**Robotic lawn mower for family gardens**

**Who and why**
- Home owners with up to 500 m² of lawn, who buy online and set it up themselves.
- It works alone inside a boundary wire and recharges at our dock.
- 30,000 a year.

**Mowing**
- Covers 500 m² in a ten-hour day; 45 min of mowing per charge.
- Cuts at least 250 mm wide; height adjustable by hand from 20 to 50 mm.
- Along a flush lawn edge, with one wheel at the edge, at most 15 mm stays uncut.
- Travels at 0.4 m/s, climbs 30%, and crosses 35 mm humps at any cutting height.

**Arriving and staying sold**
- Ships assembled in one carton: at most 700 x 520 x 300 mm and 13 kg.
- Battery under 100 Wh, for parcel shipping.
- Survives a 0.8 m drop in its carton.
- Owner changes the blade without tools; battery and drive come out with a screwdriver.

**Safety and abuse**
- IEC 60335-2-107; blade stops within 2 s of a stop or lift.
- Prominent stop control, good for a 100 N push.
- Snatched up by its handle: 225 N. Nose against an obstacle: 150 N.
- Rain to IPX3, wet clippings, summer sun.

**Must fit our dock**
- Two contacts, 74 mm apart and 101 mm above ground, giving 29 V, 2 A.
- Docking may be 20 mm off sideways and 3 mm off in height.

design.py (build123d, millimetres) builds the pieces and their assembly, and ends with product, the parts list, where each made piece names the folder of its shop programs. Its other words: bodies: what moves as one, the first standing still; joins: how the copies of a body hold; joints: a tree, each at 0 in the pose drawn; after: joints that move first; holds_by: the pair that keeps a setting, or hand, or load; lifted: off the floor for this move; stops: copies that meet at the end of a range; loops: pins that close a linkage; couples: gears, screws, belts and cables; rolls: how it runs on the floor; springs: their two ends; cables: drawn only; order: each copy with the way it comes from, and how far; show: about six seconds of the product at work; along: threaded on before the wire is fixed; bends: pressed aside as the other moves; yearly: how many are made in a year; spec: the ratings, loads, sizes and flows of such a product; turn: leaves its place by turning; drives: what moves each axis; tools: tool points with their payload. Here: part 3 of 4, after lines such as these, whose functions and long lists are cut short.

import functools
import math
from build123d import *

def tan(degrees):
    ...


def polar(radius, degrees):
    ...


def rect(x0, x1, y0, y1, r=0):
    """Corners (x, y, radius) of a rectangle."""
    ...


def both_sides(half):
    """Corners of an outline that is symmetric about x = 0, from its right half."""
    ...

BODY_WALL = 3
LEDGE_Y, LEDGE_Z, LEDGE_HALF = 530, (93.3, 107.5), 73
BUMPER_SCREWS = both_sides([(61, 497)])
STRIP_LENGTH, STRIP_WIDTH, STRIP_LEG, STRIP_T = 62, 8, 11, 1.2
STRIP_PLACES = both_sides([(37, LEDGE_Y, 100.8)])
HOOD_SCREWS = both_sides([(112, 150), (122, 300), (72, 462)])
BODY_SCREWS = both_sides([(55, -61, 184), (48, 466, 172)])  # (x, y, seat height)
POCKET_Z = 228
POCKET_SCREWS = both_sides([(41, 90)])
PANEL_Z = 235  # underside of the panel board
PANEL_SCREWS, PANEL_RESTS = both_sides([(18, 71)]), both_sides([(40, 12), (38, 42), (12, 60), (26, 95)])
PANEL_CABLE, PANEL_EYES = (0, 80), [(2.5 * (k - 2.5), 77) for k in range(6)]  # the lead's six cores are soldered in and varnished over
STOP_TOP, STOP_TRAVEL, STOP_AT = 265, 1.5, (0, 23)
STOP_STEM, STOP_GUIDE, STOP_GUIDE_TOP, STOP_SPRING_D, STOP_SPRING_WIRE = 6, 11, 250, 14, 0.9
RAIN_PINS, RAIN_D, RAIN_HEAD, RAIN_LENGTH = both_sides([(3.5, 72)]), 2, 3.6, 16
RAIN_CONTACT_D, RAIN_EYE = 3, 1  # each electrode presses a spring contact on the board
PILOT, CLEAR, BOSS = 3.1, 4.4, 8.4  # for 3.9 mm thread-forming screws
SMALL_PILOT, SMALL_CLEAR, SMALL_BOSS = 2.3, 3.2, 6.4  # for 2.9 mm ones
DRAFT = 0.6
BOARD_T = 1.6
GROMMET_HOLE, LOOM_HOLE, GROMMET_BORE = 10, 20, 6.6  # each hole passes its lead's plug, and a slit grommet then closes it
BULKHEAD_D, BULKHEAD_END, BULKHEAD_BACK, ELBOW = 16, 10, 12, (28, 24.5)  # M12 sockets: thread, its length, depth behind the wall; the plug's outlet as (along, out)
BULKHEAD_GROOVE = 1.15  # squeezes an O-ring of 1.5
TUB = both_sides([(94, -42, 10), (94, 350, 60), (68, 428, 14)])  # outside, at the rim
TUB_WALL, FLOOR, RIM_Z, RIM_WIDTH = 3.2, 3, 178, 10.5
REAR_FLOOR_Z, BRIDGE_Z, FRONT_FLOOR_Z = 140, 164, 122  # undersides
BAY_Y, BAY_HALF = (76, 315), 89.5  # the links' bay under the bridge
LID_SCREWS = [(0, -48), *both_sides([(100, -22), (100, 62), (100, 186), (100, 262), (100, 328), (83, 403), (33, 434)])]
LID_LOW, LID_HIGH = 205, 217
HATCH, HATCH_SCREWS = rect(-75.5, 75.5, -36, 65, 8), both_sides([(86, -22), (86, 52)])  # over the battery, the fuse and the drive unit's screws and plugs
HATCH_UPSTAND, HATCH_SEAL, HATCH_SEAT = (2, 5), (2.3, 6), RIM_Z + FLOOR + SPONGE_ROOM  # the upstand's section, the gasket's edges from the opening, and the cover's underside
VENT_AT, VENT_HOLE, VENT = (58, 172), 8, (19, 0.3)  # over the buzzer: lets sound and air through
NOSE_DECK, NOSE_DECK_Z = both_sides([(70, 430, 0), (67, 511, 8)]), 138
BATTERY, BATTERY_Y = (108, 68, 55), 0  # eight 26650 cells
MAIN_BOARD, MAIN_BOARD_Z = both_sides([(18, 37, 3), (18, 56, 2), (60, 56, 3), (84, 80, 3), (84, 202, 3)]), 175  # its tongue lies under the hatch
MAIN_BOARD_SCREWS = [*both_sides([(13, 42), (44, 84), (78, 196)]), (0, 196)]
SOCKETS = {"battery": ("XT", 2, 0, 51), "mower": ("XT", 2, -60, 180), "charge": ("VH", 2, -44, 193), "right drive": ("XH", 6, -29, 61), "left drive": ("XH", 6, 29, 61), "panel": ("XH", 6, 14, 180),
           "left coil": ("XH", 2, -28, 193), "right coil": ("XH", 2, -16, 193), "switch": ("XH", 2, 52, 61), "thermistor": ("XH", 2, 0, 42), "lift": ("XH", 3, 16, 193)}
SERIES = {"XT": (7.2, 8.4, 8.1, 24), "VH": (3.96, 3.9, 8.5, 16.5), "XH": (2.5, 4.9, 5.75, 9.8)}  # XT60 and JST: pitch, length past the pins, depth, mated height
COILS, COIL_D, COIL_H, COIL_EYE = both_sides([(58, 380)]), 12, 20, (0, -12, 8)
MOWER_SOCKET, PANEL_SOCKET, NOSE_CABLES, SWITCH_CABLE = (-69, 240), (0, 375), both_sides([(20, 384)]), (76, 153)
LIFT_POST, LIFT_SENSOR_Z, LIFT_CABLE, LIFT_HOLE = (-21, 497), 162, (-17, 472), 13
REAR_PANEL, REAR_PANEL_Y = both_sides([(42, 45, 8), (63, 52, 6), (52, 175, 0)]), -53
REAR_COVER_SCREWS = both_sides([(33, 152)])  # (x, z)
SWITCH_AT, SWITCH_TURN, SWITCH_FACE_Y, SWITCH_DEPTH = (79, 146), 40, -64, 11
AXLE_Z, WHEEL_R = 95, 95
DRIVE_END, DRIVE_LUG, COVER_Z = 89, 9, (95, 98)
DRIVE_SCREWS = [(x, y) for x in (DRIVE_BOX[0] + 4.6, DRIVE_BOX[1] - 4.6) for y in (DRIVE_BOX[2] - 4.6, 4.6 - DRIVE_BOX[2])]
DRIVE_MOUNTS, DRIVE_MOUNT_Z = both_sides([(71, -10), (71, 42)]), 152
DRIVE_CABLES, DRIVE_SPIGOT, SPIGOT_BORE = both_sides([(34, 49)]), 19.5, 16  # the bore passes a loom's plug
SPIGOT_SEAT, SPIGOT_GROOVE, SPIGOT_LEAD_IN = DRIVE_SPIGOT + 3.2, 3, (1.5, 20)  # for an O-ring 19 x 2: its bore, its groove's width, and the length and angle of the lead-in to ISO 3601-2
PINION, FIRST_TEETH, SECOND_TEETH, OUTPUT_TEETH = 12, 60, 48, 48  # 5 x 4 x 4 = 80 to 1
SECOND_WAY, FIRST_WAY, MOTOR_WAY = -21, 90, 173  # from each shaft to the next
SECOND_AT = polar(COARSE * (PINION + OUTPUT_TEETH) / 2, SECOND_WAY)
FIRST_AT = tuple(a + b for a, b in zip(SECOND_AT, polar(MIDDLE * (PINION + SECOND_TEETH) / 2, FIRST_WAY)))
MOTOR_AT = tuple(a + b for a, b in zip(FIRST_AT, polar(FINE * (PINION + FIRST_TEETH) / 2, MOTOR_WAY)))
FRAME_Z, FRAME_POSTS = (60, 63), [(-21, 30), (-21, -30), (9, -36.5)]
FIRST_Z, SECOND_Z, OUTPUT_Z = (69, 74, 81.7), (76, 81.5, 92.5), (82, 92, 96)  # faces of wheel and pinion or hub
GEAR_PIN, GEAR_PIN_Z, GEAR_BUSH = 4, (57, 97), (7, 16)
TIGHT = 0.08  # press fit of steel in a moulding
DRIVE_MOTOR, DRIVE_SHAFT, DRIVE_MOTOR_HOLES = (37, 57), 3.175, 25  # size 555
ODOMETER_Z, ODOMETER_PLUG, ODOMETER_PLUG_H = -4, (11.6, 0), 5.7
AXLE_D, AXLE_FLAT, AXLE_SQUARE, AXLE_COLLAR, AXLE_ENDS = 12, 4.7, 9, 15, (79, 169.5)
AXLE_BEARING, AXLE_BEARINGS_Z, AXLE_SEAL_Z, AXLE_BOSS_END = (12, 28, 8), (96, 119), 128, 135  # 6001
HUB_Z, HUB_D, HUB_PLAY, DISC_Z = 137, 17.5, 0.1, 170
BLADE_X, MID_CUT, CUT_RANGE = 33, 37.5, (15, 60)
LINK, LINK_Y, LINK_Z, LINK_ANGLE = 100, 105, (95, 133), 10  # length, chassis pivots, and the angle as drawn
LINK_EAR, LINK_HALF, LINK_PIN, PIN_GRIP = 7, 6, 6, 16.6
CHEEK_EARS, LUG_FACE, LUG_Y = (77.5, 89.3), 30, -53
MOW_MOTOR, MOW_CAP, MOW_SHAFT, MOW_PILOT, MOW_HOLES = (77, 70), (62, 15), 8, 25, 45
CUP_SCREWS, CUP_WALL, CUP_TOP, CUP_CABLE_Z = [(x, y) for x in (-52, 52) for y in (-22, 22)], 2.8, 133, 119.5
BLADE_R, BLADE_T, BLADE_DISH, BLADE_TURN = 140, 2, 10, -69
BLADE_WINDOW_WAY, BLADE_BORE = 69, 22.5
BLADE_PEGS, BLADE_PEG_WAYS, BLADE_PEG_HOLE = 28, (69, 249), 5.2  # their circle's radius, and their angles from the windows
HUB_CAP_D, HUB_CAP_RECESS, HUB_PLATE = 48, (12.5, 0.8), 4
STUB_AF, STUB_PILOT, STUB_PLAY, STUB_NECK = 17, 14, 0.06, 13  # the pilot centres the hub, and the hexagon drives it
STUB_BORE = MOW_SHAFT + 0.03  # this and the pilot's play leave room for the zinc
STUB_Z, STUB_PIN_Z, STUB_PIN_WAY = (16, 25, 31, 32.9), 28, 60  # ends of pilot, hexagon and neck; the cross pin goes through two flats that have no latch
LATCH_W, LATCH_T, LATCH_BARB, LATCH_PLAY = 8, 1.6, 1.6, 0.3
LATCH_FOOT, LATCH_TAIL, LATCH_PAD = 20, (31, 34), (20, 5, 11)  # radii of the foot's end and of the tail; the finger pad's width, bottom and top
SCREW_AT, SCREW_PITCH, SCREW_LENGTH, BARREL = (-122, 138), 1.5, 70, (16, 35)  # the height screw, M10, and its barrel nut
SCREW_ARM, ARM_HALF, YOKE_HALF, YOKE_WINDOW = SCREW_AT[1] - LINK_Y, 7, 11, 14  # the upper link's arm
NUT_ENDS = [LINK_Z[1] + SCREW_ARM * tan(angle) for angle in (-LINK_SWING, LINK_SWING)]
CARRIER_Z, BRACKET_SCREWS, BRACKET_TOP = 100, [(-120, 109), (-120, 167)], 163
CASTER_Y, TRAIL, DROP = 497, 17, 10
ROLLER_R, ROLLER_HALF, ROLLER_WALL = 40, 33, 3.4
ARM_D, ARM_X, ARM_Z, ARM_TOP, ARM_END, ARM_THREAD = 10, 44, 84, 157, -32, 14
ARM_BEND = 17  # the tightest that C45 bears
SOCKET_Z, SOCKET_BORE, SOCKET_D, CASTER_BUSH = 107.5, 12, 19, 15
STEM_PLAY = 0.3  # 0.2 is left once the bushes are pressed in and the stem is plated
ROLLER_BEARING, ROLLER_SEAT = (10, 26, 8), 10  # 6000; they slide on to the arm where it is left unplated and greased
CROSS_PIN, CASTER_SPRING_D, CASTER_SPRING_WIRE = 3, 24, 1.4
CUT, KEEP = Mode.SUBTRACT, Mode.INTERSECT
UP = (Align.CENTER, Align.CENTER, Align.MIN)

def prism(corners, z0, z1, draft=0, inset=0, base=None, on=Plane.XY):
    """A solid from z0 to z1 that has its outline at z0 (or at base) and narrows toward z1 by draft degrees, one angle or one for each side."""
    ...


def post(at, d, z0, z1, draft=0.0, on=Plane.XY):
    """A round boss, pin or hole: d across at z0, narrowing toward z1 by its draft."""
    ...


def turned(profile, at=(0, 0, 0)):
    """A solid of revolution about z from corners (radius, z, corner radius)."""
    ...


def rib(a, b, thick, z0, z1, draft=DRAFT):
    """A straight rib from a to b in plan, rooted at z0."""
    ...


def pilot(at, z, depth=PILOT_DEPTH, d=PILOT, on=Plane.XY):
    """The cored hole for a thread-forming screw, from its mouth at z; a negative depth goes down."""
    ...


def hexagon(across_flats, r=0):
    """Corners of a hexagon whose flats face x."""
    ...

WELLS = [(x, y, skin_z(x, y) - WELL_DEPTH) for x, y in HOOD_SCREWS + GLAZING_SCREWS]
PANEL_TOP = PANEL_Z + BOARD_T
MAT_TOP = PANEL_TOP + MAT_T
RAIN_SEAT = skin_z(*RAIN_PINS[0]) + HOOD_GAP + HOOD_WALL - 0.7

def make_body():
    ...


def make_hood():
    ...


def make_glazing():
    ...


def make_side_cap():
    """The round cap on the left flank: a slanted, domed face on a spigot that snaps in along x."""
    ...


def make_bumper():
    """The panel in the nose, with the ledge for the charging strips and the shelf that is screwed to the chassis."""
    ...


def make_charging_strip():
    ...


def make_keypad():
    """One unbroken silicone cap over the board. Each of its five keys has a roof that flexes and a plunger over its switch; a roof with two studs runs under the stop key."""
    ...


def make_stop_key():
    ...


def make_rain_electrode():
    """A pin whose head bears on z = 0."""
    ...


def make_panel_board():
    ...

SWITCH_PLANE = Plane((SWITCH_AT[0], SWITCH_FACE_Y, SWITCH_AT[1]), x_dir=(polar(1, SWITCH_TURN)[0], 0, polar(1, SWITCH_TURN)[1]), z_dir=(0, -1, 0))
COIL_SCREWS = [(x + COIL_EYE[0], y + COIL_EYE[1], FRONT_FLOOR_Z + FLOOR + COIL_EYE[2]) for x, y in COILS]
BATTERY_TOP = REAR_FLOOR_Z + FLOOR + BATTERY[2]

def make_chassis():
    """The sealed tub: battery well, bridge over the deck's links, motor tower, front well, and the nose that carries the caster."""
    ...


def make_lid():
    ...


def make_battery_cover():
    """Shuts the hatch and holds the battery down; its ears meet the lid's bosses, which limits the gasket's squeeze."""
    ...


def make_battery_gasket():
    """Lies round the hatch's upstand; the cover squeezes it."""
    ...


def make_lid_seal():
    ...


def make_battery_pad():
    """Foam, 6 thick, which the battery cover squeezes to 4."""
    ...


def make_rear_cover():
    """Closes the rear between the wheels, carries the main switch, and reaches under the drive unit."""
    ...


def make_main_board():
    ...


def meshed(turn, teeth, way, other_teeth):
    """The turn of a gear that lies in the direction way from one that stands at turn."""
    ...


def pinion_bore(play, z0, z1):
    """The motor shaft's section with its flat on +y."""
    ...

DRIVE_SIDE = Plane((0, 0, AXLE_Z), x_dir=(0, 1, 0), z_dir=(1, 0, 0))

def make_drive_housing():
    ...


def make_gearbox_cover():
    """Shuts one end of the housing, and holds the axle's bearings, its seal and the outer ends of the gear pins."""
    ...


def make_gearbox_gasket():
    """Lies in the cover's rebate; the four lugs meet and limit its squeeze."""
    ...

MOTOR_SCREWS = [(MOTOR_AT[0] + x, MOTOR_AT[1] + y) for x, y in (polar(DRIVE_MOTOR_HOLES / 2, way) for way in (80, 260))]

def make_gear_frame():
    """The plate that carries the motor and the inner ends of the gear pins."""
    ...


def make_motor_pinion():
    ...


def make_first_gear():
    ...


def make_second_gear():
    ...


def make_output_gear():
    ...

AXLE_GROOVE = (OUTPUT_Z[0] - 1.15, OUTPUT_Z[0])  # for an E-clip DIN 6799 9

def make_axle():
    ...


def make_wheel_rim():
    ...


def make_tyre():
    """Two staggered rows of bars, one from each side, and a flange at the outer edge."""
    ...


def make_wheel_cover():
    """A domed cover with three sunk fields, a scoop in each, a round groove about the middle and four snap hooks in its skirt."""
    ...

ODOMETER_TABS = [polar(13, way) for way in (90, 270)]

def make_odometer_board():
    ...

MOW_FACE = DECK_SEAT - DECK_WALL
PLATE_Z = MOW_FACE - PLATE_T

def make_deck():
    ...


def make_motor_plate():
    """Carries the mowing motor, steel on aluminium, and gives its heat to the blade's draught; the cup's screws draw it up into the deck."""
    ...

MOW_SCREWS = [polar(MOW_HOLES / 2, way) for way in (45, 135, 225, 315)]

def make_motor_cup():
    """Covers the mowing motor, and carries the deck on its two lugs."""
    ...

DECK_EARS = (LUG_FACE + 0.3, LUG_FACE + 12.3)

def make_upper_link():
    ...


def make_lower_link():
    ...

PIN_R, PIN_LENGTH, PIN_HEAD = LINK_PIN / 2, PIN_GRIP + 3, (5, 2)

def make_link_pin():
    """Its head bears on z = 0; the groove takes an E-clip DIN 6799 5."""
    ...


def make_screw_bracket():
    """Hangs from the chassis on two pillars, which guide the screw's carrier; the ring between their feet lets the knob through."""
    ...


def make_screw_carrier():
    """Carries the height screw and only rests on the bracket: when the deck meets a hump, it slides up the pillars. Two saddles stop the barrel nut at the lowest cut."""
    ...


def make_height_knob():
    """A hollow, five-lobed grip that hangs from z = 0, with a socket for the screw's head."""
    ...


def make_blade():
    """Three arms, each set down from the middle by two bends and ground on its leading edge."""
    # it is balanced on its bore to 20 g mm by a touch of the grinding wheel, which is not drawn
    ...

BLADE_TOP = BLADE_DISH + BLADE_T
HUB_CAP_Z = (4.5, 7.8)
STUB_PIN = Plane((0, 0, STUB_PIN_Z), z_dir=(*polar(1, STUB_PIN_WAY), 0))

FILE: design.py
def make_blade_hub():
    """Sits on the blade: its spigot is pressed into the blade's bore and two pegs drive it; a bored seat takes the stub's pilot, two jaws its hexagon, and two slots the latches."""
    top, slot, boss_end = BLADE_TOP + HUB_PLATE, LATCH_W / 2 + 0.2, HUB_CAP_Z[1] + 0.15  # the cap's rim grips the blade before its floor meets the boss
    _, step, rim, _ = STUB_Z
    with BuildPart() as hub:
        add(prism(both_sides([(12, -34, 8), (25, -14, 12), (25, 14, 12), (12, 34, 8)]), BLADE_TOP, top, 1))
        add([prism(hexagon(STUB_AF + 6, 5), top, rim, DRAFT), rib((0, -24), (0, 24), 2.6, top, top + 8)])
        add([post(polar(BLADE_PEGS, way), BLADE_PEG_HOLE - 0.2, BLADE_TOP, BLADE_DISH, 1) for way in BLADE_PEG_WAYS] + [post((0, 0), 7.8, BLADE_TOP, boss_end, 1)])
        add(ring(BLADE_BORE - 4, BLADE_BORE + TIGHT / 2, BLADE_T, BLADE_DISH))
        add([post((0, 0), STUB_PILOT, top, step), pilot((0, 0), boss_end, top - boss_end)], mode=CUT)
        add([prism(hexagon(STUB_AF + 0.15), step - 0.2, rim - 1, -DRAFT), prism(hexagon(STUB_AF + 0.26), rim - 1, rim, -35)], mode=CUT)
        with PolarLocations(0, 2):
            add([prism(rect(STUB_AF / 2, 30, -slot, slot), BLADE_TOP, rim, -DRAFT), prism(rect(5.3, 12, -slot, slot), BLADE_DISH, BLADE_TOP + 2)], mode=CUT)
    return hub.part


def make_hub_cap():
    low, floor = HUB_CAP_Z
    with BuildPart() as cap:
        add(turned([(CLEAR / 2, low), (HUB_CAP_D / 2 - 0.4, low, 2.5), (HUB_CAP_D / 2, BLADE_DISH), (HUB_CAP_D / 2 - 2, BLADE_DISH), (HUB_CAP_D / 2 - 2.2, floor, 0.8), (CLEAR / 2, floor)]))
        add(post((0, 0), HUB_CAP_RECESS[0], low, low + HUB_CAP_RECESS[1], 10), mode=CUT)
    return cap.part


def make_latch():
    """Its toe hooks under the hub, its foot lies on the blade and its heel in the blade's bore; its barb catches the stub. Tail and pad hang below the upright's root, so speed
    swings the barb inward, by about 0.14 at 3400 rpm; squeezed inward with 11 N, the pad frees it. Drawn lying, as (radius, height)."""
    inside, rim, (tail, grip), (wide, low, high) = STUB_AF / 2 + 0.1, STUB_Z[2] + LATCH_PLAY, LATCH_TAIL, LATCH_PAD
    back, barb, heel, toe = inside + LATCH_T, STUB_AF / 2 - LATCH_BARB, math.sqrt(BLADE_BORE**2 - LATCH_W**2) / 2 - 0.1, BLADE_TOP + 2
    fork = BLADE_TOP + 10  # where the arm leaves the upright
    side = [(5.5, BLADE_TOP), (inside, BLADE_TOP), (inside, BLADE_DISH + 0.3), (heel, BLADE_DISH + 0.3), (heel, BLADE_TOP), (LATCH_FOOT, BLADE_TOP), (LATCH_FOOT, toe - 0.6), (back, toe, 0.8),
            (back, fork, 0.8), (tail - 1, fork - 4.5, 1), (tail, low), (grip, low), (grip - 1, fork - 2.2, 3), (back + 0.8, fork + 3, 1), (back + 0.8, rim + 1.7, 1),
            (inside + 1, rim + 3.6, 0.5), (barb, rim + 0.5), (barb, rim), (inside, rim), (inside, toe), (5.5, toe)]
    with BuildPart() as latch:
        add([prism(side, 0, z, DRAFT) for z in (LATCH_W / 2, -LATCH_W / 2)])
        add([prism(rect(tail - 0.5, grip + 0.1, low - 0.1, high, 0.8), 0, z, DRAFT) for z in (wide / 2, -wide / 2)])
    return latch.part


def make_blade_stub():
    """Slides on the motor's shaft; a spring pin through both drives it and holds it up."""
    low, step, rim, high = STUB_Z
    r = (STUB_PILOT - STUB_PLAY) / 2
    with BuildPart() as stub:
        add(turned([(0, low), (r - 0.6, low), (r, low + 0.6), (r, step), (0, step)]))
        add([prism(hexagon(STUB_AF, 1), step, rim), post((0, 0), STUB_NECK, rim, high)])
        add([post((0, 0), STUB_BORE, low, high), post((0, 0), CROSS_PIN, -STUB_AF, STUB_AF, on=STUB_PIN)], mode=CUT)
    return stub.part


# ---------------------------------------------------------------- caster
ARM_PATH = [(0, 0, ARM_TOP), (0, 0, ARM_Z), (ARM_X, 0, ARM_Z), (ARM_X, -TRAIL, ROLLER_R), (ARM_END, -TRAIL, ROLLER_R)]
THRUST_Z = SOCKET_Z - 1 - 2.5  # underside of the washer under the lower bush
STEM_PINS = (THRUST_Z - CROSS_PIN / 2, NOSE_DECK_Z + 1 + DROP + CROSS_PIN / 2)  # they lie across, where a knock from ahead strains the stem least; the upper one drops onto its bush
ROLLER_PIN = ROLLER_SEAT + ROLLER_BEARING[2] + 1 + CROSS_PIN / 2
ARM_LEG = (Vector(ARM_PATH[3]) - Vector(ARM_PATH[2])).normalized()


def make_caster_arm():
    with BuildPart() as arm:
        with BuildLine() as path:
            FilletPolyline(*ARM_PATH, radius=ARM_BEND)
        with BuildSketch(Plane.XY.offset(ARM_TOP)):
            Circle(ARM_D / 2)
        sweep(path=path.line)
        add([post((0, z), CROSS_PIN, -6, 6, on=Plane.YZ) for z in STEM_PINS] + [post((0, 0), CROSS_PIN, -6, 6, on=Plane((ROLLER_PIN, -TRAIL, ROLLER_R), z_dir=ARM_LEG))], mode=CUT)
    return arm.part


def make_roller_half():
    """A bowl with a bearing seat; three of its six ribs stand past the seam and centre the other half."""
    seat, wall = (ROLLER_BEARING[1] - TIGHT) / 2, ROLLER_WALL
    shoulder = ROLLER_SEAT + ROLLER_BEARING[2]

    def bowl(inset):
        return [(ROLLER_R - inset, 0), (ROLLER_R - inset - 0.2, 9, 60), (ROLLER_R - inset - 6, 25 - inset / 2, 30), (ROLLER_R - inset / 3 - 19, ROLLER_HALF - inset, 8)]

    with BuildPart() as ribs:
        with PolarLocations(0, 6, 30):
            add(rib((seat + 1, 0), (ROLLER_R, 0), 2.2, ROLLER_HALF, 0))
        add(turned([(0, 0), *bowl(1), (0, ROLLER_HALF - 1)]), mode=KEEP)
        with PolarLocations(0, 3, 30):
            add(rib((ROLLER_R - wall - 4, 0), (ROLLER_R - wall - 0.15, 0), 1.5, 0, -2.5))
    with BuildPart() as half:
        add(turned([*bowl(0), (seat + 1, ROLLER_HALF, 1), (seat + 0.5, shoulder + 0.8), (seat, shoulder), (seat, ROLLER_SEAT), (seat - 2.5, ROLLER_SEAT), (seat - 2.5, ROLLER_SEAT - 2.6), (seat + 3, ROLLER_SEAT - 2.6),
                    (seat + 3.8, ROLLER_HALF - wall), *[corner[:2] if k == 0 else corner for k, corner in enumerate(bowl(wall)[::-1])]]))
        add(ribs.part)
    return half.part


# ---------------------------------------------------------------- springs
STOP_SPRING_LENGTH, CASTER_SPRING_LENGTH = STOP_GUIDE_TOP + STOP_TRAVEL - MAT_TOP, FRONT_FLOOR_Z - SOCKET_Z + 1


def ring(bore, outside, thick, z=0):
    with BuildPart() as part:
        with BuildSketch(Plane.XY.offset(z)):
            Circle(outside / 2)
            Circle(bore / 2, mode=CUT)
        extrude(amount=thick)
    return part.part


def make_stop_spring():
    return ring(STOP_SPRING_D - 2 * STOP_SPRING_WIRE, STOP_SPRING_D, STOP_SPRING_LENGTH)


def make_caster_spring():
    return ring(CASTER_SPRING_D - 2 * CASTER_SPRING_WIRE, CASTER_SPRING_D, CASTER_SPRING_LENGTH)


# ---------------------------------------------------------------- bought parts
def turned_part(*profile):
    with BuildPart() as part:
        add(turned(profile))
    return part.part


def pan_screw(d, length, head, high, tip, point):
    return turned_part((0, -length), (tip / 2, -length), (d / 2, point - length), (d / 2, 0), (head / 2, 0), (head / 2, high * 0.55), (head / 3, high), (0, high))


def cap_screw(d, length, head, key):
    with BuildPart() as screw:
        add(turned([(0, -length), (d / 2 - 0.6, -length), (d / 2, 0.6 - length), (d / 2, 0), (head / 2, 0), (head / 2, d * 0.9), (head / 2 - 0.5, d), (0, d)]))
        add(prism(hexagon(key), d * 0.45, d), mode=CUT)
    return screw.part


def button_screw():
    """ISO 7380 M5 x 10."""
    with BuildPart() as screw:
        add(turned([(0, -10), (1.9, -10), (2.5, -9.4), (2.5, 0), (4.75, 0), (4.75, 0.4), (4.3, 1.1), (1.9, 2.75), (0, 2.75)]))
        add(prism(hexagon(3), 1.2, 2.75), mode=CUT)
    return screw.part


def m10_hexagon(high, *more, bore=None):
    """A nut or bolt head, 16 across flats, with what stands on or under it."""
    with BuildPart() as part:
        with BuildSketch():
            RegularPolygon(8, 6, major_radius=False)
        extrude(amount=high)
        add(turned([(0, 0), (8, 0), (9.3, 1), (9.3, high - 1), (8, high), (0, high)]), mode=KEEP)
        for solid in more:
            add(solid)
        if bore:
            Cylinder(5, bore, align=UP, mode=CUT)
    return part.part


def lock_nut():
    return m10_hexagon(8.4, turned([(0, 8.4), (7.5, 8.4), (6.4, 11.4), (0, 11.4)]), bore=11.4)

def barrel_nut():
    with BuildPart() as nut:
        Cylinder(BARREL[0] / 2, BARREL[1], rotation=(0, 90, 0))
        chamfer(nut.edges().filter_by(GeomType.CIRCLE), 0.8)
        Cylinder(5, BARREL[0], mode=CUT)
    return nut.part


def e_clip(groove, outside, thick):
    with BuildPart() as clip:
        add(ring(groove, outside, thick))
        add(prism([(0, -groove * 0.42), (groove * 0.3, -groove * 0.42), (outside, -groove * 0.6), (outside, groove * 0.6), (groove * 0.3, groove * 0.42), (0, groove * 0.42)], 0, thick), mode=CUT)
    return clip.part


def bearing_rings(bore, outside, wide, tight=0):
    """The inner ring, tight on its shaft by so much, and the outer ring with its seals."""
    inner, land = bore / 2 + 2.55, outside / 2 - 2.2
    r = (bore - tight) / 2
    return turned_part((r + 0.3, 0), (inner, 0), (inner, wide), (r + 0.3, wide), (r, wide - 0.3), (r, 0.3)), turned_part((inner + 0.05, 0.3), (land, 0.3), (land, 0), (outside / 2, 0), (outside / 2, wide), (land, wide), (land, wide - 0.3), (inner + 0.05, wide - 0.3))


def dowel(d, length):
    return turned_part((0, 0), (d / 2 - 0.4, 0), (d / 2, 0.4), (d / 2, length - 0.4), (d / 2 - 0.4, length), (0, length))


def o_ring(bore, cord):
    with BuildPart() as part:
        Torus((bore + cord) / 2, cord / 2)
    return part.part


def grommet(hole):
    """For a wall from z = 0 to 3. It is slit from its edge to its membrane, so that it goes round leads that have their plugs; the hole closes the slit."""
    bore, neck = GROMMET_BORE / 2, hole / 2
    return turned_part((0, 1.2), (bore, 1.2), (bore, -1.5), (neck + 2, -1.5, 0.8), (neck + 2, 0), (neck, 0), (neck, 3), (neck + 2, 3), (neck + 2, 4.5, 0.8), (bore, 4.5), (bore, 1.8), (0, 1.8))


def bulkhead_socket():
    """An M12 socket to IEC 61076-2, put through a wall from inside: its flange, with a groove for an O-ring, bears on z = 0."""
    r = BULKHEAD_D / 2
    return turned_part((0, -BULKHEAD_BACK), (7.5, -BULKHEAD_BACK), (7.5, -4), (r + 3, -4), (r + 3, 0), (r + 2, 0), (r + 2, -BULKHEAD_GROOVE), (r, -BULKHEAD_GROOVE), (r, BULKHEAD_END), (6, BULKHEAD_END), (6, 2), (0, 2))


def bulkhead_nut():
    with BuildPart() as nut:
        add(prism(hexagon(19, 1), 0, 3))
        Cylinder(BULKHEAD_D / 2, 3, align=UP, mode=CUT)
    return nut.part


def elbow_plug():
    """The angled M12 plug in its socket; its lead leaves along +y."""
    along, out = ELBOW
    with BuildPart() as plug:
        add(turned([(0, 3.5), (6, 3.5), (6, BULKHEAD_END), (7.5, BULKHEAD_END), (7.5, 18), (6.5, 18), (6.5, out + 6, 3), (0, out + 6)]))
        add(post((0, out), 10, 0, -along, 2, on=Plane.XZ))
    return plug.part


def rain_contact():
    """A spring-loaded pin on the board's top at z = 0, as the electrode presses it."""
    high, r, tail = RAIN_SEAT - RAIN_LENGTH - PANEL_TOP, RAIN_CONTACT_D / 2, RAIN_EYE / 2 - 0.05
    return turned_part((0, -2.5), (tail, -2.5), (tail, 0), (r, 0), (r, high - 1), (r - 0.3, high - 1), (r - 0.3, high), (0, high))


def lip_seal():
    lip, seat = AXLE_COLLAR / 2 - 0.2, AXLE_BEARING[1] / 2 + 0.1
    return turned_part((lip, 1), (lip + 1.5, 1), (lip + 2, 5), (seat - 1.8, 5), (seat - 1.8, 0), (seat, 0), (seat, 7), (lip + 0.8, 7), (lip, 3))


MOTOR_BACK, PINION_Z = FRAME_Z[0] - DRIVE_MOTOR[1], FIRST_Z[0] - 0.5


def drive_motor():
    """Case and rotor of a 555 motor, whose face lies on the gear frame."""
    face, r = FRAME_Z[0], DRIVE_MOTOR[0] / 2
    with BuildPart() as case:
        add(turned([(1.7, MOTOR_BACK - 3), (6.5, MOTOR_BACK - 3), (6.5, MOTOR_BACK), (r, MOTOR_BACK), (r, face, 1.5), (6.5, face), (6.5, face + 4.5, 0.5), (1.7, face + 4.5),
                    (1.7, face - 5), (11.5, face - 5), (11.5, MOTOR_BACK + 8), (1.7, MOTOR_BACK + 8)]))
        add([post(at, 2, MOTOR_BACK, ODOMETER_Z - 1) for at in ODOMETER_TABS])
        add([post((x - MOTOR_AT[0], y - MOTOR_AT[1]), 3, face - 4.2, face) for x, y in MOTOR_SCREWS], mode=CUT)
    shaft = DRIVE_SHAFT / 2
    with BuildPart() as rotor:
        add(turned([(0, ODOMETER_Z - 5), (shaft, ODOMETER_Z - 5), (shaft, MOTOR_BACK + 8.1), (11, MOTOR_BACK + 8.1), (11, face - 5.1), (shaft, face - 5.1), (shaft, PINION_Z), (0, PINION_Z)]))
        add(pinion_bore(0, PINION_Z, FIRST_Z[1] + 1))  # the pinion stops at the end of the flat
    return case.part, rotor.part


def mowing_motor():
    """Case and rotor, with the face on the motor's plate."""
    r, top, shaft = MOW_MOTOR[0] / 2, MOW_FACE + MOW_MOTOR[1], MOW_SHAFT / 2
    with BuildPart() as case:
        add(turned([(shaft + 0.05, MOW_FACE - 3), (MOW_PILOT / 2, MOW_FACE - 3), (MOW_PILOT / 2, MOW_FACE), (r, MOW_FACE, 2), (r, top, 2), (MOW_CAP[0] / 2, top), (MOW_CAP[0] / 2, top + MOW_CAP[1], 3), (0, top + MOW_CAP[1]),
                    (0, top + 10.1), (shaft + 0.05, top + 10.1), (shaft + 0.05, top - 3), (26, top - 3), (26, MOW_FACE + 10), (shaft + 0.05, MOW_FACE + 10)]))
        add([post(at, 5, MOW_FACE, MOW_FACE + 9) for at in MOW_SCREWS], mode=CUT)
    low = STUB_Z[0] + 3.5
    with BuildPart() as rotor:
        add(turned([(0, low), (shaft - 0.5, low), (shaft, low + 0.5), (shaft, MOW_FACE + 10.1), (25.5, MOW_FACE + 10.1), (25.5, top - 3.1), (shaft, top - 3.1), (shaft, top + 10), (0, top + 10)]))
        add(post((0, 0), CROSS_PIN, -MOW_SHAFT, MOW_SHAFT, on=STUB_PIN), mode=CUT)
    return case.part, rotor.part


def battery():
    with BuildPart() as pack:
        Box(*BATTERY, align=UP)
        fillet(pack.edges().filter_by(Axis.Y), 9)
    return pack.part


def rocker_switch():
    with BuildPart() as switch:
        add([prism(rect(-10.5, 10.5, -7.5, 7.5), 0, 2), prism(rect(-9.5, 9.5, -6.35, 6.35), -SWITCH_DEPTH, 0), prism([(-8.3, 2), (8.3, 2), (8.3, 5.1), (0, 3.1), (-8.3, 3.1)], -5, 5, on=Plane.XZ)])
    return switch.part


def connector(series, ways):
    """A header with its keyed plug in it."""
    pitch, ends, deep, high = SERIES[series]
    half = (pitch * (ways - 1) + ends) / 2
    with BuildPart() as pair:
        add([prism(rect(-half, half, -deep / 2, deep / 2), 0, high * 0.7), prism(rect(0.6 - half, half - 0.6, 0.6 - deep / 2, deep / 2 - 1.2), high * 0.7, high)])
    return pair.part


def lift_sensor():
    """A potted Hall switch with an eye for its screw."""
    with BuildPart() as sensor:
        add([prism(rect(-5, 6, -5, 5, 2), 0, 2.5), prism(rect(4, 26, -5, 5, 1), 0, 5)])
        add(post((0, 0), SMALL_CLEAR, 0, 3), mode=CUT)
    return sensor.part


def wire_coil():
    r = COIL_D / 2
    with BuildPart() as coil:
        add(turned([(0, 0), (r, 0), (r, 10.5), (r - 0.6, 10.5), (r - 0.6, COIL_H - 2), (r, COIL_H - 2), (r, COIL_H), (0, COIL_H)]))
        add(prism(rect(-4, 4, COIL_EYE[1] - 4, 0, 3), COIL_EYE[2], COIL_EYE[2] + 2.5))
        add(post(COIL_EYE, SMALL_CLEAR, 0, COIL_H), mode=CUT)
    return coil.part


# ---------------------------------------------------------------- places
def facing(at, way):
    """A place whose z points along way."""
    return Plane(at, z_dir=way).location


DOWN = Rot(180, 0, 0)
SIDES = [DRIVE_SIDE.location, Plane((0, 0, AXLE_Z), x_dir=(0, 1, 0), z_dir=(-1, 0, 0)).location]  # right, left
SECOND_TURN = meshed(0, OUTPUT_TEETH, SECOND_WAY, PINION)
FIRST_TURN = meshed(SECOND_TURN, SECOND_TEETH, FIRST_WAY, PINION)
MOTOR_TURN = meshed(FIRST_TURN, FIRST_TEETH, MOTOR_WAY, PINION)
LINK_END = polar(LINK, LINK_ANGLE)
DECK_AT = (BLADE_X, LINK_Y + LINK_END[0] - LUG_Y, MID_CUT + LINK_END[1])
NUT_Z = LINK_Z[1] + SCREW_ARM * tan(LINK_ANGLE)
NUT_RANGE = [round(z - NUT_Z, 2) for z in NUT_ENDS]
KNOB_RANGE = [round(z / SCREW_PITCH * 360) for z in NUT_RANGE]
DRAG_GAP = 1.6  # squeezes an O-ring of 2 between the knob's nut and the carrier, so that shaking doesn't turn the screw
KNOB_Z = CARRIER_Z - DRAG_GAP - 5
CHEEK_PINS = [facing((side * (TUB[0][0] - (RIM_Z - z - PIN_HEAD[0]) * tan(DRAFT) + 0.4), LINK_Y, z), (side, 0, 0)) for z in LINK_Z for side in (1, -1)]
DECK_PINS = [facing((BLADE_X + side * DECK_EARS[1], LINK_Y + LINK_END[0], z + LINK_END[1]), (side, 0, 0)) for z in LINK_Z for side in (1, -1)]
ROLLER_AT = (0, CASTER_Y - TRAIL, ROLLER_R)
ROLLER_SIDES = [Plane(ROLLER_AT, x_dir=(0, 1, 0), z_dir=(side, 0, 0)).location for side in (1, -1)]
BOARD_TOP = MAIN_BOARD_Z + BOARD_T
GROMMETS = [facing((SWITCH_CABLE[0], TUB[0][1] + 0.35, SWITCH_CABLE[1]), (0, 1, 0)), Pos(DECK_AT) * facing((-MOW_MOTOR[0] / 2 - 0.5, 0, CUP_CABLE_Z), (-1, 0, 0))]
LOOM_GROMMETS = [*(Pos(*at, FRONT_FLOOR_Z) for at in NOSE_CABLES), Pos(*PANEL_CABLE, POCKET_Z - BODY_WALL)]
BULKHEADS = [Pos(*MOWER_SOCKET, BRIDGE_Z + FLOOR) * Rot(0, 180, 0), Pos(*PANEL_SOCKET, RIM_Z) * Rot(0, 0, 180)]


def socket_places(series, ways):
    return [Pos(x, y, BOARD_TOP) for *kind, x, y in SOCKETS.values() if kind == [series, ways]]


if __name__ == "__main__":
    screw, long_screw, small_screw = pan_screw(3.9, 13, 7.4, 3.24, 0.8, 3.12), pan_screw(3.9, 16, 7.4, 3.24, 0.8, 3.12), pan_screw(2.9, 9.5, 5.5, 2.41, 0.6, 2.32)
    motor_screw, mower_screw, wheel_screw = pan_screw(3, 6, 5.6, 2.4, 2.3, 0.36), button_screw(), cap_screw(6, 16, 10, 5)
    (axle_inner, axle_outer), (roller_inner, roller_outer) = bearing_rings(*AXLE_BEARING, 0.01), bearing_rings(*ROLLER_BEARING)
    (drive_case, drive_rotor), (mower_case, mower_rotor) = drive_motor(), mowing_motor()
    gearbox_cover, gear_frame, motor_pinion, first_gear, second_gear, output_gear = make_gearbox_cover(), make_gear_frame(), make_motor_pinion(), make_first_gear(), make_second_gear(), make_output_gear()
    axle, wheel_rim, tyre, wheel_cover, odometer_board = make_axle(), make_wheel_rim(), make_tyre(), make_wheel_cover(), make_odometer_board()
    link_pin, latch, roller_half, charging_strip, rain_electrode = make_link_pin(), make_latch(), make_roller_half(), make_charging_strip(), make_rain_electrode()
    gear_pin, spigot_seal, axle_seal, axle_clip, link_clip = dowel(GEAR_PIN, GEAR_PIN_Z[1] - GEAR_PIN_Z[0]), o_ring(DRIVE_SPIGOT - 0.5, 2), lip_seal(), e_clip(9, 18.5, 1.1), e_clip(5, 11, 0.7)
    odometer_magnet, wheel_washer, shim, spring_pin = ring(DRIVE_SHAFT + 0.04, 14, 3), ring(6.4, 18, 1.6), ring(ARM_D + 0.1, 15, 1), ring(1.8, CROSS_PIN, 16, -8)
    bush = turned_part(((ARM_D + STEM_PLAY) / 2, -1), (9, -1), (9, 0), (SOCKET_BORE / 2, 0), (SOCKET_BORE / 2, CASTER_BUSH), ((ARM_D + STEM_PLAY) / 2, CASTER_BUSH))
    gear_bush, slinger = ring(GEAR_PIN + 0.04, *GEAR_BUSH), turned_part((3.65, 0), (5.6, 0), (6, 2.4), (4.9, 2.7), (6.2, 4.1), (5.9, 4.5), (3.65, 2.8))
    contact, gearbox_gasket, sealing_washer, socket_seal = rain_contact(), make_gearbox_gasket(), ring(4.3, 9, 0.8), o_ring(BULKHEAD_D, 1.5)
    cable_grommet, loom_grommet, socket, socket_nut, elbow = grommet(GROMMET_HOLE), grommet(LOOM_HOLE), bulkhead_socket(), bulkhead_nut(), elbow_plug()
    coil, power_plug, drive_plug, small_plug = wire_coil(), connector("XT", 2), connector("XH", 6), connector("XH", 2)
    deck, caster, motors = Pos(DECK_AT), Pos(0, CASTER_Y, 0), [side * Pos(MOTOR_AT) for side in SIDES]
    assembly = Compound(children=[
        Pos() * make_chassis(),  # Chassis-1
        Pos() * make_lid(),  # Lid-1
        Pos(*VENT_AT, LID_HIGH) * turned_part((0, 0), (VENT[0] / 2, 0), (VENT[0] / 2, VENT[1]), (0, VENT[1])),  # Vent-1
        Pos() * make_lid_seal(),  # Lid seal-1
        *[Pos(*at, RIM_Z + FLOOR) * screw for at in LID_SCREWS],  # Lid screw
        Pos(0, BATTERY_Y, REAR_FLOOR_Z + FLOOR) * battery(),  # Battery-1
        Pos(0, BATTERY_Y, BATTERY_TOP) * make_battery_pad(),  # Battery pad-1
        Pos() * make_battery_gasket(),  # Battery gasket-1
        Pos() * make_battery_cover(),  # Battery cover-1
        *[Pos(*at, HATCH_SEAT + FLOOR) * screw for at in HATCH_SCREWS],  # Battery cover screw
        Pos(0, 0, MAIN_BOARD_Z) * make_main_board(),  # Main board-1
        *[Pos(*at, BOARD_TOP) * small_screw for at in MAIN_BOARD_SCREWS],  # Board screw
        socket_places("XT", 2)[0] * power_plug,  # Battery connector-1
        socket_places("XT", 2)[1] * power_plug,  # Power connector-1
        socket_places("VH", 2)[0] * connector("VH", 2),  # Charge connector-1
        *[place * drive_plug for place in socket_places("XH", 6)],  # Loom connector
        *[place * small_plug for place in socket_places("XH", 2)[:2]],  # Coil connector
        *[place * small_plug for place in socket_places("XH", 2)[2:]],  # Signal connector
        socket_places("XH", 3)[0] * connector("XH", 3),  # Lift connector-1
        *[Pos(*at, FRONT_FLOOR_Z + FLOOR) * coil for at in COILS],  # Wire coil
        *[Pos(x, y, z + 2.5) * small_screw for x, y, z in COIL_SCREWS],  # Coil screw
        *[place * cable_grommet for place in GROMMETS],  # Grommet
        *[place * loom_grommet for place in LOOM_GROMMETS],  # Loom grommet
        BULKHEADS[0] * socket,  # Mower socket-1
        BULKHEADS[1] * socket,  # Panel socket-1
        *[place * Pos(0, 0, -BULKHEAD_GROOVE / 2) * socket_seal for place in BULKHEADS],  # Socket seal
        *[place * Pos(0, 0, FLOOR) * socket_nut for place in BULKHEADS],  # Socket nut
        BULKHEADS[0] * elbow,  # Mower plug-1
        BULKHEADS[1] * elbow,  # Panel plug-1
        Pos(*LIFT_POST, LIFT_SENSOR_Z) * lift_sensor(),  # Lift sensor-1
        Pos(*LIFT_POST, LIFT_SENSOR_Z + 2.5) * small_screw,  # Sensor screw-1
        Pos() * make_rear_cover(),  # Rear cover-1
        SWITCH_PLANE.location * rocker_switch(),  # Main switch-1
        *[facing((x, REAR_PANEL_Y, z), (0, -1, 0)) * screw for x, z in REAR_COVER_SCREWS],  # Rear cover screw
        Pos() * make_body(),  # Body-1
        *[Pos(x, y, z - 2.5) * DOWN * screw for x, y, z in BODY_SCREWS],  # Body screw
        Pos() * make_hood(),  # Hood-1
        Pos() * make_glazing(),  # Glazing-1
        *[Pos(x, y, z - 2.5) * DOWN * screw for x, y, z in WELLS[:len(HOOD_SCREWS)]],  # Hood screw
        *[Pos(x, y, z - 2.5) * DOWN * screw for x, y, z in WELLS[len(HOOD_SCREWS):] + [(*at, POCKET_Z - 0.5) for at in POCKET_SCREWS]],  # Glazing screw
        Pos() * make_side_cap(),  # Side cap-1
        Pos() * make_bumper(),  # Bumper-1
        *[Pos(*at, LEDGE_Z[0]) * DOWN * screw for at in BUMPER_SCREWS],  # Bumper screw
        *[Pos(at) * charging_strip for at in STRIP_PLACES],  # Charging strip
        Pos(0, 0, PANEL_Z) * make_panel_board(),  # Panel board-1
        *[Pos(*at, PANEL_TOP) * small_screw for at in PANEL_SCREWS],  # Panel screw
        Pos() * make_keypad(),  # Keypad-1
        *[Pos(*at, RAIN_SEAT) * rain_electrode for at in RAIN_PINS],  # Rain electrode
        *[Pos(*at, PANEL_TOP) * contact for at in RAIN_PINS],  # Rain contact
        Pos() * make_stop_key(),  # Stop key-1
        Pos(*STOP_AT, MAT_TOP) * make_stop_spring(),  # Stop spring-1
        Pos(*STOP_AT, POCKET_Z - BODY_WALL - 0.8) * ring(3.2, 9, 0.8),  # Stop washer-1
        Pos(*STOP_AT, POCKET_Z - BODY_WALL - 0.8) * DOWN * small_screw,  # Stop screw-1
        Pos() * make_drive_housing(),  # Drive housing-1
        *[Pos(*at, DRIVE_MOUNT_Z + FLOOR) * sealing_washer for at in DRIVE_MOUNTS],  # Sealing washer
        *[Pos(*at, DRIVE_MOUNT_Z + FLOOR + 0.8) * screw for at in DRIVE_MOUNTS],  # Drive screw
        *[Pos(*at, REAR_FLOOR_Z + SPIGOT_LEAD_IN[0] + SPIGOT_GROOVE / 2) * spigot_seal for at in DRIVE_CABLES],  # Spigot seal
        *[side * gearbox_cover for side in SIDES],  # Gearbox cover
        *[side * Pos(0, 0, DRIVE_END) * gearbox_gasket for side in SIDES],  # Gearbox gasket
        *[side * Pos(*at, DRIVE_END + 3) * screw for side in SIDES for at in DRIVE_SCREWS],  # Gearbox screw
        *[side * gear_frame for side in SIDES],  # Gear frame
        *[side * Pos(*at, FRAME_Z[0]) * DOWN * screw for side in SIDES for at in FRAME_POSTS],  # Frame screw
        *[place * drive_case for place in motors],  # Drive motor
        *[place * Rot(0, 0, MOTOR_TURN) * drive_rotor for place in motors],  # Drive rotor
        *[side * Pos(*at, FRAME_Z[1]) * motor_screw for side in SIDES for at in MOTOR_SCREWS],  # Motor screw
        *[place * Pos(0, 0, ODOMETER_Z + BOARD_T) * DOWN * odometer_board for place in motors],  # Odometer board
        *[place * Pos(0, 0, ODOMETER_Z - 5) * odometer_magnet for place in motors],  # Odometer magnet
        *[place * Pos(0, 0, PINION_Z) * Rot(0, 0, MOTOR_TURN) * motor_pinion for place in motors],  # Motor pinion
        *[side * Pos(*at, GEAR_PIN_Z[0]) * gear_pin for side in SIDES for at in (FIRST_AT, SECOND_AT)],  # Gear pin
        *[side * Pos(FIRST_AT) * Rot(0, 0, FIRST_TURN) * first_gear for side in SIDES],  # First gear
        *[side * Pos(SECOND_AT) * Rot(0, 0, SECOND_TURN) * second_gear for side in SIDES],  # Second gear
        *[side * Pos(*SECOND_AT, SECOND_Z[0] + 0.25) * gear_bush for side in SIDES],  # Gear bush
        *[side * output_gear for side in SIDES],  # Output gear
        *[side * axle for side in SIDES],  # Axle
        *[side * Pos(0, 0, AXLE_GROOVE[1] - 1.1) * Rot(0, 0, 90) * axle_clip for side in SIDES],  # Axle clip
        *[side * Pos(0, 0, z) * axle_outer for side in SIDES for z in AXLE_BEARINGS_Z],  # Axle bearing outer
        *[side * Pos(0, 0, z) * axle_inner for side in SIDES for z in AXLE_BEARINGS_Z],  # Axle bearing inner
        *[side * Pos(0, 0, AXLE_SEAL_Z) * axle_seal for side in SIDES],  # Axle seal
        *[side * wheel_rim for side in SIDES],  # Wheel rim
        *[side * tyre for side in SIDES],  # Tyre
        *[side * Pos(0, 0, DISC_Z) * wheel_washer for side in SIDES],  # Wheel washer
        *[side * Pos(0, 0, DISC_Z + 1.6) * wheel_screw for side in SIDES],  # Wheel screw
        *[side * wheel_cover for side in SIDES],  # Wheel cover
        Pos(0, LINK_Y, LINK_Z[1]) * Rot(LINK_ANGLE, 0, 0) * make_upper_link(),  # Upper link-1
        Pos(0, LINK_Y, LINK_Z[0]) * Rot(LINK_ANGLE, 0, 0) * make_lower_link(),  # Lower link-1
        *[place * link_pin for place in CHEEK_PINS + DECK_PINS],  # Link pin
        *[place * Pos(0, 0, -PIN_GRIP - 0.7) * link_clip for place in CHEEK_PINS + DECK_PINS],  # Link clip
        deck * make_deck(),  # Deck-1
        deck * make_motor_cup(),  # Motor cup-1
        *[deck * Pos(*at, PLATE_Z) * DOWN * long_screw for at in CUP_SCREWS],  # Cup screw
        deck * Pos(0, 0, PLATE_Z) * make_motor_plate(),  # Motor plate-1
        deck * mower_case,  # Mowing motor-1
        deck * mower_rotor,  # Mowing rotor-1
        *[deck * Pos(*at, PLATE_Z) * DOWN * mower_screw for at in MOW_SCREWS],  # Mower screw
        deck * Pos(0, 0, STUB_Z[-1]) * slinger,  # Slinger-1
        deck * make_blade_stub(),  # Blade stub-1
        deck * STUB_PIN.location * spring_pin,  # Stub pin-1
        deck * make_blade_hub(),  # Blade hub-1
        *[deck * Rot(0, 0, turn) * Rot(90, 0, 0) * latch for turn in (0, 180)],  # Latch
        deck * Rot(0, 0, BLADE_TURN) * make_blade(),  # Blade-1
        deck * make_hub_cap(),  # Hub cap-1
        deck * Pos(0, 0, HUB_CAP_Z[0] + HUB_CAP_RECESS[1]) * DOWN * screw,  # Hub screw-1
        Pos() * make_screw_bracket(),  # Screw bracket-1
        Pos() * make_screw_carrier(),  # Screw carrier-1
        *[Pos(*at, BRACKET_TOP - 2.5) * DOWN * screw for at in BRACKET_SCREWS],  # Bracket screw
        Pos(*SCREW_AT, NUT_Z) * barrel_nut(),  # Height nut-1
        Pos(*SCREW_AT, KNOB_Z - 3) * Rot(180, 0, 30) * m10_hexagon(6.4, post((0, 0), 10, 0, -SCREW_LENGTH)),  # Height screw-1
        Pos(*SCREW_AT, KNOB_Z) * make_height_knob(),  # Height knob-1
        Pos(*SCREW_AT, KNOB_Z) * m10_hexagon(5, bore=5),  # Knob nut-1
        Pos(*SCREW_AT, CARRIER_Z - DRAG_GAP / 2) * o_ring(10, 2),  # Drag ring-1
        Pos(*SCREW_AT, CARRIER_Z + 3) * ring(10.5, 20, 2),  # Collar washer-1
        Pos(*SCREW_AT, CARRIER_Z + 5) * lock_nut(),  # Collar nut-1
        Pos(*SCREW_AT, NUT_Z + NUT_RANGE[1] + BARREL[0] / 2) * lock_nut(),  # End nut-1
        caster * make_caster_arm(),  # Caster arm-1
        *[caster * place * bush for place in (Pos(0, 0, SOCKET_Z), Pos(0, 0, NOSE_DECK_Z) * DOWN)],  # Caster bush
        caster * Pos(0, 0, THRUST_Z) * ring(10.5, 30, 2.5),  # Thrust washer-1
        caster * Pos(0, 0, SOCKET_Z - 1) * make_caster_spring(),  # Caster spring-1
        *[caster * place * spring_pin for place in (*(facing((0, 0, z), (1, 0, 0)) for z in STEM_PINS), facing((ROLLER_PIN, -TRAIL, ROLLER_R), ARM_LEG))],  # Spring pin
        caster * Pos(0, 0, ARM_TOP) * turned_part((0, 0), (4, 0), (4, 3), (0, 3)),  # Lift magnet-1
        *[side * Rot(0, 0, turn) * roller_half for side, turn in zip(ROLLER_SIDES, (0, 30))],  # Roller half
        *[side * Pos(0, 0, ROLLER_SEAT) * roller_outer for side in ROLLER_SIDES],  # Roller bearing outer
        *[side * Pos(0, 0, ROLLER_SEAT) * roller_inner for side in ROLLER_SIDES],  # Roller bearing inner
        ROLLER_SIDES[0] * ring(ARM_D + 0.2, 14, 2 * ROLLER_SEAT, -ROLLER_SEAT),  # Roller spacer-1
        *[side * Pos(0, 0, ROLLER_SEAT + ROLLER_BEARING[2]) * shim for side in ROLLER_SIDES],  # Roller shim
        ROLLER_SIDES[1] * Pos(0, 0, ROLLER_SEAT + ROLLER_BEARING[2] + 1) * lock_nut(),  # Roller nut-1
    ])


# ---------------------------------------------------------------- product
def made(name, material, finish, **words):
    return {name: {"folder": name.lower().replace(" ", "_"), "material": material, "finish": finish, **words}}


def unit(name, bought, material, finish, grams, **words):
    return {name: {"bought": bought, "material": material, "finish": finish, "grams": grams, **words}}


def copies(name, *numbers):
    """Copies by their numbers; a single number counts them."""
    return [f"{name}-{k}" for k in (numbers if numbers[1:] else range(1, numbers[0] + 1))]


def put(what, way=None, travel=30, **words):
    step = {"put": [what] if isinstance(what, str) else what, **words}
    return {**step, "from": list(way), "travel": travel} if way else step


def group(name, *steps):
    return {"group": name, "steps": list(steps)}


def tapped(d, pitch, holes, mouth, floor):
    return [{"male": False, "d": d, "pitch": pitch, "from": [*at, mouth], "to": [*at, floor]} for at in holes]


def along_z(d, pitch, male, z0, z1):
    return {"male": male, "d": d, "pitch": pitch, "from": [0, 0, z0], "to": [0, 0, z1]}


def hinge(name, on, at, axis, **words):
    return {"name": name, "type": "hinge", "on": on, "moves": name, "at": list(at), "axis": list(axis), **words}


ABOVE, BELOW, AHEAD, BEHIND, RIGHT, LEFT = (0, 0, 1), (0, 0, -1), (0, 1, 0), (0, -1, 0), (1, 0, 0), (-1, 0, 0)

HANDS = ((1, "right", 1), (2, "left", -1))  # copy number, name, and the sign of x
GREY, BLACK = "#31342f plastic", "#1c1d1f plastic"
DRIVE_MOTOR_NAME = "brushed DC motor size 555, 24 V 22 W, 3600 rpm, shaft with flat and tail"
MOWING_MOTOR_NAME = "brushed DC motor 24 V 200 W, 4000 rpm, ball bearings, cross-drilled shaft"
SOCKET_THREADS = [along_z(BULKHEAD_D, 1.5, True, BULKHEAD_END, 0), along_z(12, 1, False, BULKHEAD_END, 2)]
PLUG_THREADS = [along_z(12, 1, True, 3.5, BULKHEAD_END)]  # its coupling nut is drawn in one with it
CONNECTORS = ["Battery connector-1", "Power connector-1", "Charge connector-1", "Lift connector-1", *copies("Loom connector", 3), *copies("Coil connector", 2), *copies("Signal connector", 2)]


def gearbox_steps(n, side):
    """The outboard bearing is pressed on the bare axle and with it into the cover; the inboard one follows under a ram that bears on both its rings, with axle and cover on the anvil."""
    out, inward, pair = (side, 0, 0), (-side, 0, 0), (2 * n - 1, 2 * n)
    rings = lambda k: [f"Axle bearing outer-{k}", f"Axle bearing inner-{k}"]
    return group(
        f"gearbox {n}", put(f"Gearbox cover-{n}"), group(f"axle {n}", put(f"Axle-{n}"), put(rings(pair[1]), inward, 60)), put(f"@axle {n}", out, 70), put(rings(pair[0]), inward, 60), put(f"Axle seal-{n}", out, 50),
        put(f"Gearbox gasket-{n}", inward, 40), put(f"Output gear-{n}", inward, 50), put(f"Axle clip-{n}", (0, 0, -side), 14),
        group(f"motor {n}", put([f"Drive motor-{n}", f"Drive rotor-{n}"]), put(f"Odometer board-{n}", inward, 15), put(f"Odometer magnet-{n}", inward, 10), put(f"Motor pinion-{n}", out, 15),
              put(f"Gear frame-{n}", out), put(copies("Motor screw", *pair), out, 15), put(copies("Gear pin", *pair), out, 20), put(f"First gear-{n}", out, 40),
              group(f"second gear {n}", put(f"Second gear-{n}"), put(f"Gear bush-{n}", out)), put(f"@second gear {n}", out, 40)),
        put(f"@motor {n}", inward, 50), put(copies("Frame screw", *range(3 * n - 2, 3 * n + 1)), inward, 20))


def wheel_steps(n, side):
    out = (side, 0, 0)
    return [group(f"wheel {n}", put(f"Wheel rim-{n}"), put(f"Tyre-{n}", in_place="poured")),  # injection moulded over the rim
            put(f"@wheel {n}", out, 100), put(f"Wheel washer-{n}", out), put(f"Wheel screw-{n}", out), put(f"Wheel cover-{n}", out)]


def pin_steps(first):
    return [put(copies("Link pin", first, first + 2), RIGHT, 22), put(copies("Link pin", first + 1, first + 3), LEFT, 22), *(put(f"Link clip-{k}", BEHIND, 10) for k in range(first, first + 4))]


def link_pins(level):
    """The pins and clips of the lower (0) or the upper (1) link."""
    return [f"Link {name}-{first + 2 * level + k}" for name in ("pin", "clip") for first in (1, 5) for k in (0, 1)]


def lead(d, finish, *corners):
    """A cable along these corners, each rounded to the radius that it bears; a corner may name its body first."""
    bodies, places = [c[0] if len(c) > 3 else "frame" for c in corners], [Vector(c[-3:]) for c in corners]
    ways = [(b - a).normalized() for a, b in zip(places, places[1:])]
    through = [(bodies[0], places[0], ways[0])]
    for body, at, before, after in zip(bodies[1:], places[1:], ways, ways[1:]):
        turn = before.get_angle(after)
        reach = CABLE_BEND * d * tan(turn / 2)
        middle = (body, at + (after - before).normalized() * (reach * tan(turn / 4)), (before + after).normalized())
        through += [(body, at - before * reach, before), *[middle] * (turn > 40), (body, at + after * reach, after)]
    through.append((bodies[-1], places[-1], ways[-1]))
    return {"d": d, "finish": finish + " rubber", "through": [[body, [round(v, 2) for v in at], [round(v, 3) for v in way]] for body, at, way in through]}


def into(socket, high, across=0, ahead=0):
    """The last corners of a lead: so high over its connector, if need be from ahead of it, and down into it."""
    series, _, x, y = SOCKETS[socket]
    top = BOARD_TOP + SERIES[series][3]
    return [(x + across, y + ahead, top + high)] * bool(ahead) + [(x + across, y, top + high), (x + across, y, top)]


def nose_loom(x, z):
    """Between bridge and lid, then along the left wall past the motor tower."""
    middle = (BRIDGE_Z + FLOOR + RIM_Z) / 2
    return [(x, BAY_Y[1] + 20, middle), (x, BAY_Y[1] - 10, middle), (x, 235, z)]


POLES, CABLE_BEND = ((-2, "red"), (2, "black")), 3.1  # radius in diameters
CUP_EXIT = (BLADE_X - MOW_MOTOR[0] / 2, DECK_AT[1], DECK_AT[2] + CUP_CABLE_Z)
SWITCH_LEADS = [tuple(SWITCH_PLANE.from_local_coords((x * 0.5, 4, -SWITCH_DEPTH))) for x, _ in POLES]
BATTERY_FRONT, PLUG_HALF = BATTERY_Y + BATTERY[1] / 2, SERIES["XT"][0] / 2
ODOMETER_LEADS = [(side * (ODOMETER_Z - ODOMETER_PLUG_H), MOTOR_AT[0] + ODOMETER_PLUG[0], AXLE_Z + side * MOTOR_AT[1]) for *_, side in HANDS]
STRIP_LEG_X, MOWER_PLUG_Z, PANEL_PLUG_Z = STRIP_PLACES[0][0] - (STRIP_LENGTH - STRIP_T) / 2, BRIDGE_Z + FLOOR - ELBOW[1], RIM_Z + ELBOW[1]
# Rails: the pack gives 25.6 V through an XT60 plug (30 A) and the 25 A fuse F1 on leads of 2 mm2: 12 A at the motors' rated load, 19 A at their peak.
# The main switch carries only 0.3 A, behind the 1 A fuse F3, for the relays' coils and a step-down converter: 5 V for the gate drivers, and from that 3.3 V for logic, sensors, panel board and odometer boards.
# Charging: the strips bring 29 V, 2 A through the fuse F2, a diode and a FET that is open unless the controller closes it: between 0 and 45 C at the pack's thermistor, and until the pack is full.
# Mowing motor: about 2.5 A at work, 9.5 A at its rated 200 W and 15 A while it runs up, through the 30 A relay K1 and a FET with a driver, a 30 A freewheel diode and a comparator that cuts at 16 A;
# an XT60 plug and an M12 socket with two 16 A contacts a pole; cores of 1.5 mm2. The controller holds it to 3400 rpm. K1's rest contact brakes it through 1.2 ohm, at 12 A, even without supply;
# a second FET bridges the resistor in pulses to keep the current at 14 A, which stops the blade in about 1.6 s. The controller watches the motor's voltage die away, and so finds a welded or burnt contact.
# Drive motors: 1.2 A, limited to 2 A by their DRV8870 bridges, behind the 10 A relay K3; at rest the 8 A relay K2 shorts them as a brake; a six-core loom takes the motor, 3.3 V and the odometer's two Hall latches.
# Each bridge has a shunt: a bump, however soft, raises the current from 0.2 A to 0.9 A before the wheel slips, and wheels that are lifted by the handle draw no more than 0.1 A while the tilt sensor sees the rise.
# Stop key: two normally closed switches, each on a core of its own, so that a broken core or a loose plug stops the mower. One tells the controller; the other clears a latch
# whose transistor lies in series with all three coils, as does a watchdog if the controller hangs. Only a new start sets the latch again.
# They share the six-core lead with the panel board's controller (keys, display, rain contacts); it lies in a loop on the lid, so that the body can be lifted, and ends in an M12 plug.
# Lift sensor: Hall switch, 3.3 V, three cores; it drops K1 by itself. Wire coils: two cores each, to the main board's amplifiers. Tilt sensor, Bluetooth, and the clock with its crystal and cell sit on the main board.
# A cable tie behind each grommet takes the pull, and push-on contacts join the leads to the strips and the mowing motor; neither is drawn
CABLES = [
    *(lead(2.7, colour, (side * 21, BATTERY_FRONT, 191), (side * 21, 43, 191), (side * 21, 43, 209.5), *into("battery", 9, side * PLUG_HALF)) for side, (_, colour) in zip((1, -1), POLES)),
    *(lead(1.2, "white", (x * 0.6, BATTERY_FRONT, 194), *into("thermistor", 7.5, x * 0.6)) for x, _ in POLES),
    *(lead(1.3, "red", start, (start[0], start[1] + 2.5, start[2]), *((SWITCH_CABLE[0] + x / 2, y, SWITCH_CABLE[1]) for y in (-45, -33)), (70 + x / 2, 20, 184), (66 + x / 2, 58 + x / 2, 195), *into("switch", 9, x * 0.6))
      for (x, _), start in zip(POLES, SWITCH_LEADS)),
    *(lead(4, "black", (x, y, z), (spigot[0], y, z), (*spigot, z / 2 + 66), (*spigot, 156), (-side * 56, 44, 176), (-side * 56, 44, 204), *into(f"{hand} drive", 18))
      for (x, y, z), spigot, (_, hand, side) in zip(ODOMETER_LEADS, DRIVE_CABLES[::-1], HANDS)),
    lead(5, "grey", (0, PANEL_EYES[0][1], PANEL_Z), (0, PANEL_CABLE[1] + 5, LID_LOW + 3.5), (0, 110, LID_LOW + 3.5), (0, 142, LID_HIGH + 3), (-45, 175, LID_HIGH + 3), (45, 228, LID_HIGH + 3),
         (0, 300, LID_LOW + 3.5), (0, 326, LID_LOW + 3.5), (0, 339, PANEL_PLUG_Z), (0, PANEL_SOCKET[1] - ELBOW[0], PANEL_PLUG_Z)),
    lead(4, "grey", (*PANEL_SOCKET, RIM_Z - BULKHEAD_BACK), (*PANEL_SOCKET, 150), (-28, 352, 150), *nose_loom(-52, 192), (-40, 208, 207), *into("panel", 20)),
    lead(5.6, "black", ("deck", BLADE_X - MOW_CAP[0] / 2, *CUP_EXIT[1:]), ("deck", -29, *CUP_EXIT[1:]), ("deck", -33, CUP_EXIT[1] - 21, CUP_EXIT[2] - 44),
         (-33, 306, 135), (MOWER_SOCKET[0], 306, MOWER_PLUG_Z), (MOWER_SOCKET[0], MOWER_SOCKET[1] + ELBOW[0], MOWER_PLUG_Z)),
    *(lead(2.4, colour, *((MOWER_SOCKET[0] + x, MOWER_SOCKET[1], z) for z in (BRIDGE_Z + FLOOR + BULKHEAD_BACK, 198)), *into("mower", 9, math.copysign(PLUG_HALF, x), 35)) for x, colour in POLES),
    *(lead(2, colour, *((side * STRIP_LEG_X, LEDGE_Y - STRIP_LEG - back, STRIP_PLACES[0][2]) for back in (0, 5)), (side * 22, 508, 112),
           *((side * (NOSE_CABLES[0][0] - 1.5), NOSE_CABLES[0][1], z) for z in (108, 137)), *nose_loom(-83 + x * 0.6, 184), *into("charge", 7, x, 12)) for side, (x, colour) in zip((1, -1), POLES)),
    lead(2.5, "black", (LIFT_POST[0] + 8, LIFT_POST[1] - 5, LIFT_SENSOR_Z + 2.5), (*LIFT_CABLE, LIFT_SENSOR_Z + 2.5), (*LIFT_CABLE, 113), *((NOSE_CABLES[1][0] - 1.3, NOSE_CABLES[1][1], z) for z in (112, 150)),
         *nose_loom(-56.5, 187), (-30, 205, 197), *into("lift", 11)),
    *(lead(1.2, colour, *((at[0] + x, at[1], FRONT_FLOOR_Z + FLOOR + COIL_H + up) for up in (0, 13)), *nose_loom(-61 + side * 1.4 + x * 0.35, 183), *into(f"{hand} coil", 5.5, x * 0.6, 10))
      for at, (_, hand, side) in zip(COILS, HANDS) for x, colour in POLES),
]

product = {
    "name": "Robotic lawn mower",
    "yearly": 30000,
    "pieces": {
        **made("Chassis", "PP-GF30", BLACK), **made("Lid", "PP-GF30", BLACK), **made("Lid seal", "foam", "black foam"), **made("Battery pad", "foam", "dark grey foam"),
